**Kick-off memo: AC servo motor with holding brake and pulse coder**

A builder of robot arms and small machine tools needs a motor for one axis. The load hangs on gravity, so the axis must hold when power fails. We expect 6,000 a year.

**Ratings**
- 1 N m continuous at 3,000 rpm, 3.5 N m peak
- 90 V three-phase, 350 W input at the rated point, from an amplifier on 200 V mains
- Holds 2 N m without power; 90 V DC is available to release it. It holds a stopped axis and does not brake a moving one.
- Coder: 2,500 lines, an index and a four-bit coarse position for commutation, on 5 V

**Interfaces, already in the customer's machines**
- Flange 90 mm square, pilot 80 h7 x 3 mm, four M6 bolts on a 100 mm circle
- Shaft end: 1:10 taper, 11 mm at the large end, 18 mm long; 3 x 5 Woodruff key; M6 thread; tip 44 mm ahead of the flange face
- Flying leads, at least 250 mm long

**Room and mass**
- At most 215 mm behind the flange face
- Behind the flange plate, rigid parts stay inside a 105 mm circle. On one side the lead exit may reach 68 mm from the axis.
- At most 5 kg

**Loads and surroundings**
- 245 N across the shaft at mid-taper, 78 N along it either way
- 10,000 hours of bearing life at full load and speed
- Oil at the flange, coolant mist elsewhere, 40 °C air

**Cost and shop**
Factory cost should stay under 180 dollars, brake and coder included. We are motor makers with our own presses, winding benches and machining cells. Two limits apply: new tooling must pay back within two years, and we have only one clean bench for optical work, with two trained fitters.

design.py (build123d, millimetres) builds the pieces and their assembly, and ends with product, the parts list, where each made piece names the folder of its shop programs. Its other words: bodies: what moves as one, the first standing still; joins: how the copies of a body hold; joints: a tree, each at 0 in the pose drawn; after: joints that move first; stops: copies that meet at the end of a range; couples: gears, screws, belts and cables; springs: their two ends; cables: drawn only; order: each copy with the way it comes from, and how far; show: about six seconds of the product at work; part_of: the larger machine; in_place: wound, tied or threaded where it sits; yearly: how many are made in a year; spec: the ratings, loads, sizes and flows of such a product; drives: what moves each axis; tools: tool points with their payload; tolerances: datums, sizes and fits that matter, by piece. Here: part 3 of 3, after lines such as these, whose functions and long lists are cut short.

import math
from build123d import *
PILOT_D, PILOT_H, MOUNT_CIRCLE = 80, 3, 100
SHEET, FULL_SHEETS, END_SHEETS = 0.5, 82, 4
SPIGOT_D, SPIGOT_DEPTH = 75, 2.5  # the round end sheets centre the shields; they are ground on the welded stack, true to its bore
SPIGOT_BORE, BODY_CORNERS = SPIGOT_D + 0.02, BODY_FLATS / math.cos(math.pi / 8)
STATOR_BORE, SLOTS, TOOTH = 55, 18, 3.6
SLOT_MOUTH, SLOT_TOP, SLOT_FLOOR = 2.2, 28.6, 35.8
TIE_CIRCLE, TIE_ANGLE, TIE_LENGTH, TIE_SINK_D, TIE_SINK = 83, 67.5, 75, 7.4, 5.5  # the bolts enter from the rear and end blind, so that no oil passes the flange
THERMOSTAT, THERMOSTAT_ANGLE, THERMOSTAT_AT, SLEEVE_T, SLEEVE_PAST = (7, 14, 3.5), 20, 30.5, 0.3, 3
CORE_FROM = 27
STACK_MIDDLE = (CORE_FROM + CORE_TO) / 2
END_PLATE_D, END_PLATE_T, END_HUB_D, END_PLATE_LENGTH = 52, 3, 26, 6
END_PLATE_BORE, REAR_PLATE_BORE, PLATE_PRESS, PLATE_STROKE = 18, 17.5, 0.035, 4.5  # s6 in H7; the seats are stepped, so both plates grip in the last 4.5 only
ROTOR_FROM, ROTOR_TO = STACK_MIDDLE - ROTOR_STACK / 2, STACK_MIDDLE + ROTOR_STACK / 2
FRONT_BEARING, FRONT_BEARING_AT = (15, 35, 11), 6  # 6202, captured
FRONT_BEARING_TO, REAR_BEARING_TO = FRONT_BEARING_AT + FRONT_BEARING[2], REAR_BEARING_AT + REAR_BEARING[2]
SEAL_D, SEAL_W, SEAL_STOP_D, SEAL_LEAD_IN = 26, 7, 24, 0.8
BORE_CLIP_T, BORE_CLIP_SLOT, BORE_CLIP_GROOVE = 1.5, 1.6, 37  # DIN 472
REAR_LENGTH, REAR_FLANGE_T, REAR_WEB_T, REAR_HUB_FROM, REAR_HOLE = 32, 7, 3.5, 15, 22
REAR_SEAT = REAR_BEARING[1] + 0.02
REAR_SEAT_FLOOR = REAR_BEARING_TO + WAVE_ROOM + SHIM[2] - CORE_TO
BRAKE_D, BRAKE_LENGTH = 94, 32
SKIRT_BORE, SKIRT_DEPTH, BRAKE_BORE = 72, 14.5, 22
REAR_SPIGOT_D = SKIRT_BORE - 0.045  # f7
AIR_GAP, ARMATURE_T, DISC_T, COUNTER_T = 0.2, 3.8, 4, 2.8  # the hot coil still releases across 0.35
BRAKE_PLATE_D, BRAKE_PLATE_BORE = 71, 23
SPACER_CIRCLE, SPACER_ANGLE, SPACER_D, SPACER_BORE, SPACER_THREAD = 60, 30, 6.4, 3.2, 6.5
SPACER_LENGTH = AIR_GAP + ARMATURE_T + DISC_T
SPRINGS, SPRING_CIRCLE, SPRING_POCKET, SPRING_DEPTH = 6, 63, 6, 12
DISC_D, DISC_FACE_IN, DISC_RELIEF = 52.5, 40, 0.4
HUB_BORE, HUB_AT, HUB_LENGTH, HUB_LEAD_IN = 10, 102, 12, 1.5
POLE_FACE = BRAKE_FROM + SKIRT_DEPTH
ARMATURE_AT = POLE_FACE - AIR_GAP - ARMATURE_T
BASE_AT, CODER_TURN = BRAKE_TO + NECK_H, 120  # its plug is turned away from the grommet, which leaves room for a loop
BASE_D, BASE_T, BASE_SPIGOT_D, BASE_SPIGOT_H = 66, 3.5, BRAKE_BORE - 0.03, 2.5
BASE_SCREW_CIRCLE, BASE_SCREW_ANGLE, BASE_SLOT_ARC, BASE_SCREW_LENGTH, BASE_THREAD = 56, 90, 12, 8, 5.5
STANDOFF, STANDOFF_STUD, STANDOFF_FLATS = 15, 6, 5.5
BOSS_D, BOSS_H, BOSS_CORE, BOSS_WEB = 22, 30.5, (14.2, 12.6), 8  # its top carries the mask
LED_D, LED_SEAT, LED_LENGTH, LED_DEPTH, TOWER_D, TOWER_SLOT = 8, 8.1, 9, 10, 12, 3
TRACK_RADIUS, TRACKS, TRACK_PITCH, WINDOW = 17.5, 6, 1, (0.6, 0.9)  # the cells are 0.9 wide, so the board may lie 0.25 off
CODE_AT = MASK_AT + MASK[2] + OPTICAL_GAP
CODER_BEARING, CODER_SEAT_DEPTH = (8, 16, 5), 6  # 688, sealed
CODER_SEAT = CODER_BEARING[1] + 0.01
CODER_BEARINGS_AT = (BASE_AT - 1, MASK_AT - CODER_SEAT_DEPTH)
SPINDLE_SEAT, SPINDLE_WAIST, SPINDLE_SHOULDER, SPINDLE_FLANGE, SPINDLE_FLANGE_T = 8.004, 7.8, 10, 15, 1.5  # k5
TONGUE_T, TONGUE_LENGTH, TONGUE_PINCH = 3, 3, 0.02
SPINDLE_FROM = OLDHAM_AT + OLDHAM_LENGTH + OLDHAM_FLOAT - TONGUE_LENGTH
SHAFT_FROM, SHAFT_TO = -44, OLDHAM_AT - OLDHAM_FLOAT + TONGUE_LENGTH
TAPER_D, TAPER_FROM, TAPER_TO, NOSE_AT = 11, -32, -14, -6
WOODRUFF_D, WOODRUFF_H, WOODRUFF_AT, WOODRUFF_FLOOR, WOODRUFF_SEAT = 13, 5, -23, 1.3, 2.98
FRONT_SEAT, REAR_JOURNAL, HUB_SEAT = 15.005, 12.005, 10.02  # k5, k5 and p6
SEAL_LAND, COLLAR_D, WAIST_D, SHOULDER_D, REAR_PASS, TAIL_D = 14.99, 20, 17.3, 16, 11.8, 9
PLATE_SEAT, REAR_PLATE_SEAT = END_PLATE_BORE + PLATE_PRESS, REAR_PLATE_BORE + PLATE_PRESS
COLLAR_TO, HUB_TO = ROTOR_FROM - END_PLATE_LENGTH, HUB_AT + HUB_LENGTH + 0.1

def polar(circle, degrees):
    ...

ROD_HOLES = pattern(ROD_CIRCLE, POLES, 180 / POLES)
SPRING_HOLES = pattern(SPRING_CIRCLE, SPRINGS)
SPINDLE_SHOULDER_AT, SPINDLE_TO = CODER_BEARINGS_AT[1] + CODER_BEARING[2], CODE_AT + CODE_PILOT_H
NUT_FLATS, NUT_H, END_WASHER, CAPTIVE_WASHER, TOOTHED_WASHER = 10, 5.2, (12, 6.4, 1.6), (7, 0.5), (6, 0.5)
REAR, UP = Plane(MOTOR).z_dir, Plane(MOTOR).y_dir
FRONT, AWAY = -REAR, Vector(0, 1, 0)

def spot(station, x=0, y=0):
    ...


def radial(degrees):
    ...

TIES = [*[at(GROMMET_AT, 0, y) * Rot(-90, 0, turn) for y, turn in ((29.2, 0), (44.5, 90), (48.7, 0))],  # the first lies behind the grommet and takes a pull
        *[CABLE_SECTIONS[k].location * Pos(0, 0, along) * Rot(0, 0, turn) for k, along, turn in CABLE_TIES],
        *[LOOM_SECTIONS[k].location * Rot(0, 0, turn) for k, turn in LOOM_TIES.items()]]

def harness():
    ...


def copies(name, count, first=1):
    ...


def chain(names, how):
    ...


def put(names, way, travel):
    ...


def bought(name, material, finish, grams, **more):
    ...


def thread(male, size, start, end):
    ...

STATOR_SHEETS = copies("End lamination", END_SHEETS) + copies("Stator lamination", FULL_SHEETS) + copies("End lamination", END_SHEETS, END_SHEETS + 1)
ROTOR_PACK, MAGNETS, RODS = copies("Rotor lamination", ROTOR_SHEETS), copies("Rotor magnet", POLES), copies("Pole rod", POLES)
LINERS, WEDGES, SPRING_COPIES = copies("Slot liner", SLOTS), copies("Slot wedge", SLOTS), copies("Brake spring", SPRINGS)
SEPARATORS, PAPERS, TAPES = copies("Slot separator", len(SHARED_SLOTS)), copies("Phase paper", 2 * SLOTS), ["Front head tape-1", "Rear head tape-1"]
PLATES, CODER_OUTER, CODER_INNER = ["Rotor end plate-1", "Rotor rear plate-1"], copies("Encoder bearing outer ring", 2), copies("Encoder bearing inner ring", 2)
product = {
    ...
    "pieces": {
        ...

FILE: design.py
        "Base screw": bought("pan head screw with captive washer JIS B 1188 M3x8, cross recess", "steel", "zinc steel", 0.8, threads=[thread(True, 3, -CAPTIVE_WASHER[1], -BASE_SCREW_LENGTH)]),
        "Standoff": bought("male-female hexagon standoff M3 x 15 + 6, 5.5 across flats, brass", "brass", "brass", 3.3,
                           threads=[thread(True, 3, -0.75, -STANDOFF_STUD), thread(False, 3, STANDOFF, STANDOFF - STANDOFF_STUD)]),
        "Brake O-ring": {"bought": "ORING 72x1.5"},
        "Cover O-ring": {"bought": "ORING 65x2"},
        "Centre plug": bought("blind rubber grommet for a 14 mm hole, flat head 18, 1 mm panel", "rubber", "black rubber", 0.8, flexible=True),
        "Cover grommet": bought("rubber grommet for a 10.5 mm hole, 10.5 x 7.5, 1 mm panel", "rubber", "black rubber", 0.7, flexible=True),
        "Warning label": bought("self-adhesive polyester label 37 x 40 x 0.25, oil-proof, 120 C, printed: LOAD CAN FALL. Pin or prop the axis before the brake is released or taken off. "
                                "Uncouple the motor before the coder is trimmed.", "PET", "#e8b800 plastic", 0.5, flexible=True),
        "Outlet grommet": bought("rubber grommet for a 12 mm hole, 12 x 7.5, 1.5 mm panel", "rubber", "black rubber", 0.9, flexible=True),
        "Outlet sealant": bought("polyurethane potting compound, non-slumping, 130 C", "polyurethane", "black rubber", 5),
        "Lead sealant": bought("polyurethane potting compound, 130 C", "polyurethane", "black rubber", 0.1),
        "Encoder disc": bought("chrome-on-glass encoder disc 44 x 10 x 1, 2500 lines, index and 4 commutation tracks", "glass", "chrome", 3.5),
        "Encoder mask": bought("chrome-on-glass encoder reticle 10 x 11 x 1, 10 windows", "glass", "chrome", 0.3),
        "Encoder sensor": bought("optical encoder photodiode array with amplifiers, 10 cells, push-pull A and B, monitor cell, 5 V, 300 kHz, rated to 125 C", "epoxy", "black plastic", 0.5),
        "Encoder LED": bought("collimated infrared LED 8 mm, 850 nm, 1.5 V 20 mA, rated to 125 C", "glass", "clear", 0.9),
        "Encoder header": bought("box header 2 x 7, 2.54 mm pitch, angled, keyed, 3 A", "PBT", "black plastic", 1.8),
        "Encoder plug": bought("crimp plug 2 x 7, 2.54 mm pitch, keyed, 3 A", "PBT", "grey plastic", 1.5),
        "Earth terminal": bought("crimp ring terminal M3, bare, 0.5-1.5 mm2", "copper, tinned", "tin", 0.4),
        "Lead hole plug": {"bought": "ISO4026 M4x4"},
        "Cable tie": bought("cable tie 2.5 wide, nylon, closed on 7.5", "pa66", "#cfc8a2 plastic", 0.2, flexible=True),
        "Brake splice": bought("insulated crimp splice 0.25-1.65 mm2, 300 V 10 A", "copper, tinned", "#c0392b plastic", 0.6),
        "Thermostat connector": bought("bullet connector pair 2.5 mm in a clear sleeve, 250 V 5 A", "brass, tinned", "#c9c6ae plastic", 0.5),
        "Encoder connector": bought("circular cable plug M23, 17 pins, with cable clamp, 60 V 7 A", "aluminium", "black paint", 45),
        "Power connector": bought("crimp plug 3 x 3, 5 mm pitch, keyed, 250 V 9 A", "pa66", "#c2a868 plastic", 9),
    },
    "bodies": {
        "frame": [],
        # The friction disc turns with the rotor, but floats along its hub by half the air gap
        "rotor": ["Shaft-1", "Rotor key-1", *PLATES, *RODS, *ROTOR_PACK, *MAGNETS, "Front bearing inner ring-1", "Rear bearing inner ring-1", "Bearing circlip-1", "Woodruff key-1",
                  "Shaft washer-1", "Shaft nut-1", "Brake key-1", "Brake hub-1", "Hub circlip-1", "Friction disc-1", "Oldham disc-1"],
        "spindle": ["Encoder spindle-1", *CODER_INNER, "Spindle shim-1", "Spindle circlip-1", "Encoder disc-1"],
        "armature": ["Brake armature-1"],
    },
    "joins": [
        *chain(STATOR_SHEETS, "weld"),  # TIG seams in the notches, with the stack on a mandrel
        *chain(ROTOR_PACK, "glue"),  # bonding varnish
        *[[n, "Stator winding-1", "glue"] for n in LINERS + WEDGES + SEPARATORS + PAPERS + TAPES],  # impregnating varnish
        *[[n, "End lamination-1", "glue"] for n in LINERS],  # and to every other sheet
        *chain(["Thermostat-1", "Thermostat sleeve-1", "Rear head tape-1"], "glue"),
        *[[n, ROTOR_PACK[0], "glue"] for n in MAGNETS],  # the rotor is soaked in resin, which fills the pockets and the rods' holes of every sheet
        [ROTOR_PACK[0], "Rotor end plate-1", "glue"],
        [ROTOR_PACK[-1], "Rotor rear plate-1", "glue"],
        *[[n, plate, "press"] for n in RODS for plate in PLATES],
        *[[n, "Shaft-1", "press"] for n in (*PLATES, "Brake hub-1", "Front bearing inner ring-1", "Rear bearing inner ring-1", "Woodruff key-1")],
        *[[n, "Encoder spindle-1", "press"] for n in CODER_INNER],
        ["Spindle circlip-1", "Encoder spindle-1", "snap"],
        ["Shaft seal-1", "Front shield-1", "press"],
        ["Bore circlip-1", "Front shield-1", "snap"],
        *[[n, "Shaft-1", "snap"] for n in ("Bearing circlip-1", "Hub circlip-1")],
        *[[n, "Cover-1", "snap"] for n in ("Cover grommet-1", "Centre plug-1")],
        ["Warning label-1", "Cover-1", "glue"],
        ["Outlet grommet-1", "Outlet lid-1", "snap"],
        ["Front shield-1", "Stator lamination-1", "glue"],  # these three are liquid gaskets: they only seal, and screws hold
        ["Rear shield-1", f"Stator lamination-{FULL_SHEETS}", "glue"],
        ["Outlet lid-1", "Rear shield-1", "glue"],
        *[["Outlet sealant-1", n, "glue"] for n in ("Outlet grommet-1", "Rear shield-1")],
        ["Lead sealant-1", "Brake body-1", "glue"],
        ["Brake coil-1", "Brake bobbin-1", "linked"],
        ["Brake bobbin-1", "Brake body-1", "glue"],  # potted
        *[[n, "Brake body-1", "glue"] for n in [*copies("Counter plate screw", 3), *copies("Base screw", 3), "Lead hole plug-1"]],  # thread lock, which a driver undoes
        *[[n, "Encoder base-1", "glue"] for n in copies("Standoff", 3)],  # thread lock
        ["Encoder LED-1", "Encoder base-1", "glue"],
        ["Encoder disc-1", "Encoder spindle-1", "glue"],
        ["Encoder mask-1", "Encoder base-1", "glue"],
        ["Encoder sensor-1", "Encoder board-1", "solder"],
        ["Encoder header-1", "Encoder board-1", "solder"],
        ["Encoder plug-1", "Encoder header-1", "press"],  # its contacts' springs hold it, and it comes out by hand
    ],
    "joints": [
        {"name": "shaft", "type": "hinge", "on": "frame", "moves": "rotor", "at": spot(STACK_MIDDLE), "axis": FRONT, "after": {"brake release": AIR_GAP}},
        {"name": "pulse coder", "type": "hinge", "on": "frame", "moves": "spindle", "at": spot(BASE_AT + BOSS_H / 2), "axis": FRONT},
        {"name": "brake release", "type": "slide", "on": "frame", "moves": "armature", "at": spot(ARMATURE_AT), "axis": REAR, "range": [0, AIR_GAP]},
    ],
    "couples": [{"follows": "pulse coder", "drive": "shaft", "ratio": 1, "between": ["Encoder spindle-1", "Oldham disc-1"]}],
    "stops": [
        {"joint": "brake release", "at": 0, "between": ["Brake armature-1", "Friction disc-1"]},
        {"joint": "brake release", "at": AIR_GAP, "between": ["Brake armature-1", "Brake body-1"]},
    ],
    "springs": [{"copy": n, "from": ["frame", spot(POLE_FACE + SPRING_DEPTH, *p)], "to": ["armature", spot(POLE_FACE - AIR_GAP, *p)]} for n, p in zip(SPRING_COPIES, SPRING_HOLES)],
    "drives": [{"joint": "shaft", "by": ["Stator winding-1", "Rotor magnet-1"], "rated": 1, "peak": 3.5, "speed": 3000 * 6, "brake": True}],
    "tools": [{"on": "Shaft-1", "at": spot(WOODRUFF_AT), "payload_kg": 25}],  # it carries no payload; this is the shaft's rated side load of 245 N
    # Supplies, all from the servo amplifier in its own cabinet, which holds their fuses and is left out:
    #   motor: 3 phases, rated 90 V and 3.1 A, and earth; four 0.75 mm2 wires from the power connector to the winding and the earth screw.
    #     The amplifier runs on 200 V mains: hot, it gives 3.1 A at 77 V for 1 N m at 3000 rpm, and 11 A at up to 150 V for the peak
    #   brake: 90 V DC, 0.2 A; two wires from the power connector through the splices to the coil; its surge suppressor is in the cabinet
    #   thermostat: 24 V DC, 10 mA, to the amplifier's overheat input; two wires from the power connector through the bullet connectors
    #   pulse coder: 5 V, 0.15 A; the screened cable carries supply, A, B, Z in pairs and C1, C2, C4, C8; the board feeds the LED with 16 mA;
    #     the screen is earthed at the amplifier, and the 0 V is kept off the frame
    # The cabinet's stop button cuts the amplifier and the brake supply, and the springs close the brake.
    "cables": harness(),
    "order": [
        put("Front shield-1", UP, 20),
        put(["Front bearing outer ring-1", "Front bearing inner ring-1"], REAR, 25),
        put("Bore circlip-1", REAR, 15),
        {"group": "rotor", "steps": [
            put("Shaft-1", UP, 20),
            put("Rotor key-1", radial(0), 10),
            {"group": "pack", "steps": [
                put("Rotor end plate-1", UP, 20),
                put(RODS, REAR, 20),
                {"group": "poles", "steps": [put(n, REAR, 5) for n in ROTOR_PACK]},  # stacked and bonded as they leave the die
                put("@poles", REAR, 55),
                put(MAGNETS, REAR, 50),
                put("Rotor rear plate-1", REAR, 10),
            ]},
            put("@pack", REAR, 120),  # pressed on cold, the key entering first; then it is balanced by drilling the plates
            put(["Rear bearing outer ring-1", "Rear bearing inner ring-1"], REAR, 50),
            put("Brake key-1", radial(0), 10),
            put("Brake hub-1", REAR, 35),
            put("Hub circlip-1", REAR, 20),
        ]},
        put("@rotor", REAR, 80),  # the inner ring is backed up through the seal's bore
        put("Bearing circlip-1", FRONT, 55),
        put("Shaft seal-1", FRONT, 55),
        {"group": "stator", "steps": [
            *[put(n, REAR, 5) for n in STATOR_SHEETS],  # welded; then both spigots are ground in one holding, on a mandrel in the bore
            put(LINERS, REAR, 55),
            put(SEPARATORS + WEDGES, REAR, 55),  # these go in with the coils, layer by layer
            {"put": ["Stator winding-1"], "in_place": "wound"},
            put(PAPERS[:SLOTS], FRONT, 15),
            put(PAPERS[SLOTS:], REAR, 15),
            *[{"put": [n], "in_place": "wound"} for n in TAPES],
            {"group": "thermostat", "steps": [put("Thermostat-1", UP, 20), put("Thermostat sleeve-1", -radial(THERMOSTAT_ANGLE + 90), 20)]},
            put("@thermostat", REAR, 10),
        ]},
        put("@stator", REAR, 115),  # on a jig's guide rods, with the shaft between centres, so that the magnets cannot draw it aside
        put("Wave washer-1", REAR, 70),
        put("Bearing shim-1", REAR, 70),
        {"group": "rear end", "steps": [put("Rear shield-1", UP, 20), put("Earth terminal-1", FRONT, 30), put("Earth screw-1", FRONT, 35)]},
        put("@rear end", REAR, 95),
        put(copies("Tie bolt", 4), REAR, 85),
        {"group": "outlet", "steps": [put("Outlet lid-1", UP, 20), put("Outlet grommet-1", UP, 10)]},
        put("@outlet", UP, 10),
        put(copies("Outlet screw", 4), UP, 10),
        {"put": ["Outlet sealant-1"], "in_place": "poured"},
        put("Brake O-ring-1", REAR, 65),
        {"group": "brake", "steps": [
            put("Brake body-1", UP, 20),
            {"group": "coil", "steps": [put("Brake bobbin-1", UP, 20), {"put": ["Brake coil-1"], "in_place": "wound"}]},
            put("@coil", FRONT, 30),
            put("Lead hole plug-1", UP, 10),
            {"put": ["Lead sealant-1"], "in_place": "poured"},
            put(SPRING_COPIES, FRONT, 30),
            put("Brake armature-1", FRONT, 20),
            put(copies("Brake spacer", 3), FRONT, 20),
            put("Friction disc-1", FRONT, 15),
            put("Counter plate-1", FRONT, 15),
            put(copies("Counter plate screw", 3), FRONT, 25),  # they catch by four turns over the free springs; a splined mandrel centres the disc while they draw down
        ]},
        put("@brake", REAR, 40),  # its springs keep the disc centred; the shaft is turned until the splines meet, and the coil is fed for the last stretch
        put(copies("Brake screw", 4), REAR, 45),

        {"group": "pulse coder", "steps": [
            put("Encoder base-1", UP, 20),
            put("Encoder LED-1", REAR, 20),
            {"group": "spindle", "steps": [put("Encoder spindle-1", UP, 20), put([CODER_OUTER[1], CODER_INNER[1]], FRONT, 40)]},
            put("@spindle", REAR, 50),
            put("Encoder wave washer-1", FRONT, 15),
            put([CODER_OUTER[0], CODER_INNER[0]], FRONT, 15),
            put("Spindle shim-1", FRONT, 10),
            put("Spindle circlip-1", FRONT, 10),
            put("Encoder mask-1", REAR, 10),  # mask and disc are centred to 0.01 on the turning spindle under a microscope, the index to the tongue, and bonded by UV light
            put("Encoder disc-1", REAR, 10),
            {"group": "board", "steps": [put("Encoder board-1", UP, 20), put("Encoder header-1", REAR, 10), put("Encoder sensor-1", FRONT, 10)]},
            put("@board", REAR, 15),
            put(copies("Standoff", 3), REAR, 15),
            put("Oldham disc-1", FRONT, 10),
        ]},
        # A pin through the board's middle hole pushes the spindle, not the base: the Oldham disc grips harder than the wave washer presses
        put("@pulse coder", REAR, 20),  # key and tongues clock it to the magnets within 2 degrees, either way round
        put(copies("Base screw", 3), REAR, 50),  # with the motor driven, the base is turned until C1 to C8 match the winding's voltage; two screws lock that, then the third
        put("Cover O-ring-1", REAR, 50),
        {"put": ["Cable tie-1"], "in_place": "tied"},
        put("Encoder plug-1", radial(CODER_TURN + 90), 15),  # the cable is through the cover's grommet by now
        {"group": "cover", "steps": [put("Cover-1", UP, 20), put("Cover grommet-1", UP, 10), put("Warning label-1", radial(0), 10)]},
        put("@cover", REAR, 50),
        put(copies("Cover screw", 3), REAR, 10),
        put("Centre plug-1", REAR, 10),
        put("Woodruff key-1", UP, 10),
        put("Shaft washer-1", FRONT, 15),
        put("Shaft nut-1", FRONT, 15),
        put(copies("Brake splice", 2) + copies("Thermostat connector", 2), UP, 20),  # these and the two plugs are crimped on the wires
        put(["Encoder connector-1", "Power connector-1"], [0, 0, 1], 40),
        *[{"put": [n], "in_place": "tied"} for n in copies("Cable tie", len(TIES) - 1, 2)],
    ],
    "show": [
        {"move": {"brake release": AIR_GAP}, "seconds": 0.5},
        {"move": {"shaft": 90}, "seconds": 0.8},
        {"move": {"shaft": 1080}, "seconds": 2.2},
        {"move": {"shaft": 0}, "seconds": 2},
        {"move": {"brake release": 0}, "seconds": 0.5},
    ],
    "tolerances": {
        "Front shield": {"general": "ISO 2768-mK", "datums": [[*polar(MOUNT_CIRCLE, 35), 0], [PILOT_D / 2, 0, -1]],
                         "features": [{"at": [PILOT_D / 2, 0, -1], "size": "h7"}, {"at": [FRONT_BEARING[1] / 2, 0, FRONT_BEARING_TO - 5], "size": "H6", "position": 0.03, "ra": 0.8},
                                      {"at": [SEAL_D / 2, 0, 0], "size": "H8"}, {"at": [0, SPIGOT_BORE / 2, CORE_FROM - 1], "size": "JS7", "position": 0.03},
                                      {"at": [FRONT_BEARING[1] / 2 - 1, 0, FRONT_BEARING_AT], "place": 0.03}, {"at": [BORE_CLIP_GROOVE / 2 - 0.5, 0, FRONT_BEARING_TO + BORE_CLIP_SLOT], "place": 0.05}]},
        "Rear shield": {"general": "ISO 2768-mK", "datums": [[*polar(TIE_CIRCLE, 22.5), 0], [0, -SPIGOT_BORE / 2, 1]],
                        "features": [{"at": [0, -SPIGOT_BORE / 2, 1], "size": "JS7"}, {"at": [REAR_SEAT / 2, 0, REAR_SEAT_FLOOR - 5], "size": "JS7", "position": 0.03, "ra": 0.8},
                                     {"at": [REAR_SPIGOT_D / 2, 0, REAR_LENGTH + 1], "size": "js7", "position": 0.04}]},
        "End lamination": {"general": "ISO 2768-mK", "datums": [[SLOT_FLOOR + 1, 0, 0], [*polar(STATOR_BORE, 180 / SLOTS), SHEET / 2]],
                           "features": [{"at": [SPIGOT_D / 2, 0, SHEET / 2], "size": "h6", "position": 0.02}]},
        "Shaft": {"general": "ISO 2768-mK", "datums": [[COLLAR_D / 2 - 1, 0, FRONT_BEARING_TO], [FRONT_SEAT / 2, 0, FRONT_BEARING_TO - 5]],
                  "features": [{"at": [FRONT_SEAT / 2, 0, FRONT_BEARING_TO - 5], "size": "js5", "ra": 0.4}, {"at": [REAR_JOURNAL / 2, 0, REAR_BEARING_TO - 5], "size": "js5", "position": 0.01, "ra": 0.4},
                               {"at": [SEAL_LAND / 2, 0, 0], "size": "h8", "ra": 0.4}, {"at": [TAPER_D / 2, 0, NOSE_AT - 4], "size": "h6", "position": 0.02},  # ground with the taper
                               {"at": [-PLATE_SEAT / 2, 0, COLLAR_TO + 3], "size": "js6", "position": 0.01}, {"at": [REAR_PLATE_SEAT / 2, 0, ROTOR_TO + 2], "size": "js6", "position": 0.01},
                               {"at": [-HUB_SEAT / 2, 0, HUB_AT + 6], "size": "js6", "position": 0.02}, *[{"at": [side * TONGUE_T / 2, 3, SHAFT_TO - 2], "place": 0.02} for side in (1, -1)]]},
        **{name: {"general": "ISO 2768-mK", "datums": [[0, END_HUB_D / 2, 0], [0, bore / 2, END_PLATE_T]],
                  "features": [{"at": [0, bore / 2, END_PLATE_T], "size": "H7"}, *[{"at": [x, y, END_PLATE_T / 2], "size": "H7", "position": 0.03} for x, y in ROD_HOLES]]}
           for name, bore in (("Rotor end plate", END_PLATE_BORE), ("Rotor rear plate", REAR_PLATE_BORE))},
        "Brake body": {"general": "ISO 2768-mK", "datums": [[BRAKE_D / 2 - 3, 0, 0], [SKIRT_BORE / 2, 0, 5]],
                       "features": [{"at": [SKIRT_BORE / 2, 0, 5], "size": "H7"}, {"at": [BRAKE_BORE / 2, 0, BRAKE_LENGTH], "size": "H8", "position": 0.05}]},
        "Brake hub": {"general": "ISO 2768-mK", "datums": [[0, HUB_BORE / 2 + 2, 0], [0, HUB_BORE / 2, 6]], "features": [{"at": [0, HUB_BORE / 2, 6], "size": "H7"}]},
        # These three leave the brake's air gap at 0.15 to 0.25
        **{name: {"general": "ISO 2768-mK", "datums": [[x, 0, 0]], "features": [{"at": [x, 0, height], "place": band}]}
           for name, x, height, band in (("Brake spacer", SPACER_D / 2 - 1, SPACER_LENGTH, 0.01), ("Brake armature", BRAKE_PLATE_BORE, ARMATURE_T, 0.01), ("Friction disc", DISC_D / 2 - 3, DISC_T, 0.03))},
        # These two, the bearing's width and the mask leave the optical gap at 0.08 to 0.2
        "Encoder base": {"general": "ISO 2768-mK", "datums": [[0, CODER_SEAT / 2 - 0.5, BOSS_H - CODER_SEAT_DEPTH], [0, CODER_SEAT / 2, BOSS_H - 3]],
                         "features": [{"at": [0, CODER_SEAT / 2, BOSS_H - 3], "size": "JS6"}, {"at": [0, CODER_SEAT / 2, 2], "size": "JS6", "position": 0.02},
                                      {"at": [TRACK_RADIUS, TOWER_D / 2 - 1, BOSS_H], "place": 0.02}, {"at": [BASE_SPIGOT_D / 2, 0, -1], "size": "js7", "position": 0.03}]},
        "Encoder spindle": {"general": "ISO 2768-mK", "datums": [[SPINDLE_SHOULDER / 2 - 0.5, 0, SPINDLE_SHOULDER_AT], [SPINDLE_SEAT / 2, 0, CODER_BEARINGS_AT[1] + 2]],
                            "features": [*[{"at": [SPINDLE_SEAT / 2, 0, z + 2], "size": "js5", "ra": 0.4} for z in CODER_BEARINGS_AT], {"at": [SPINDLE_FLANGE / 2 - 1, 0, CODE_AT], "place": 0.01},
                                         *[{"at": [side * TONGUE_T / 2, 0, SPINDLE_FROM + 2], "place": 0.02} for side in (1, -1)]]},
    },
    "spec": {"grams": 4500, "volts": 90, "watts": 350, "rpm": 3000, "mates": [["Front shield-1", "PCD 100"], ["Shaft-1", "M6"]],
             "loads": [{"on": "Shaft-1", "newtons": 245, "way": -UP, "at": spot(WOODRUFF_AT)}, {"on": "Shaft-1", "newtons": 78, "way": REAR, "at": spot(WOODRUFF_AT)}]},
}
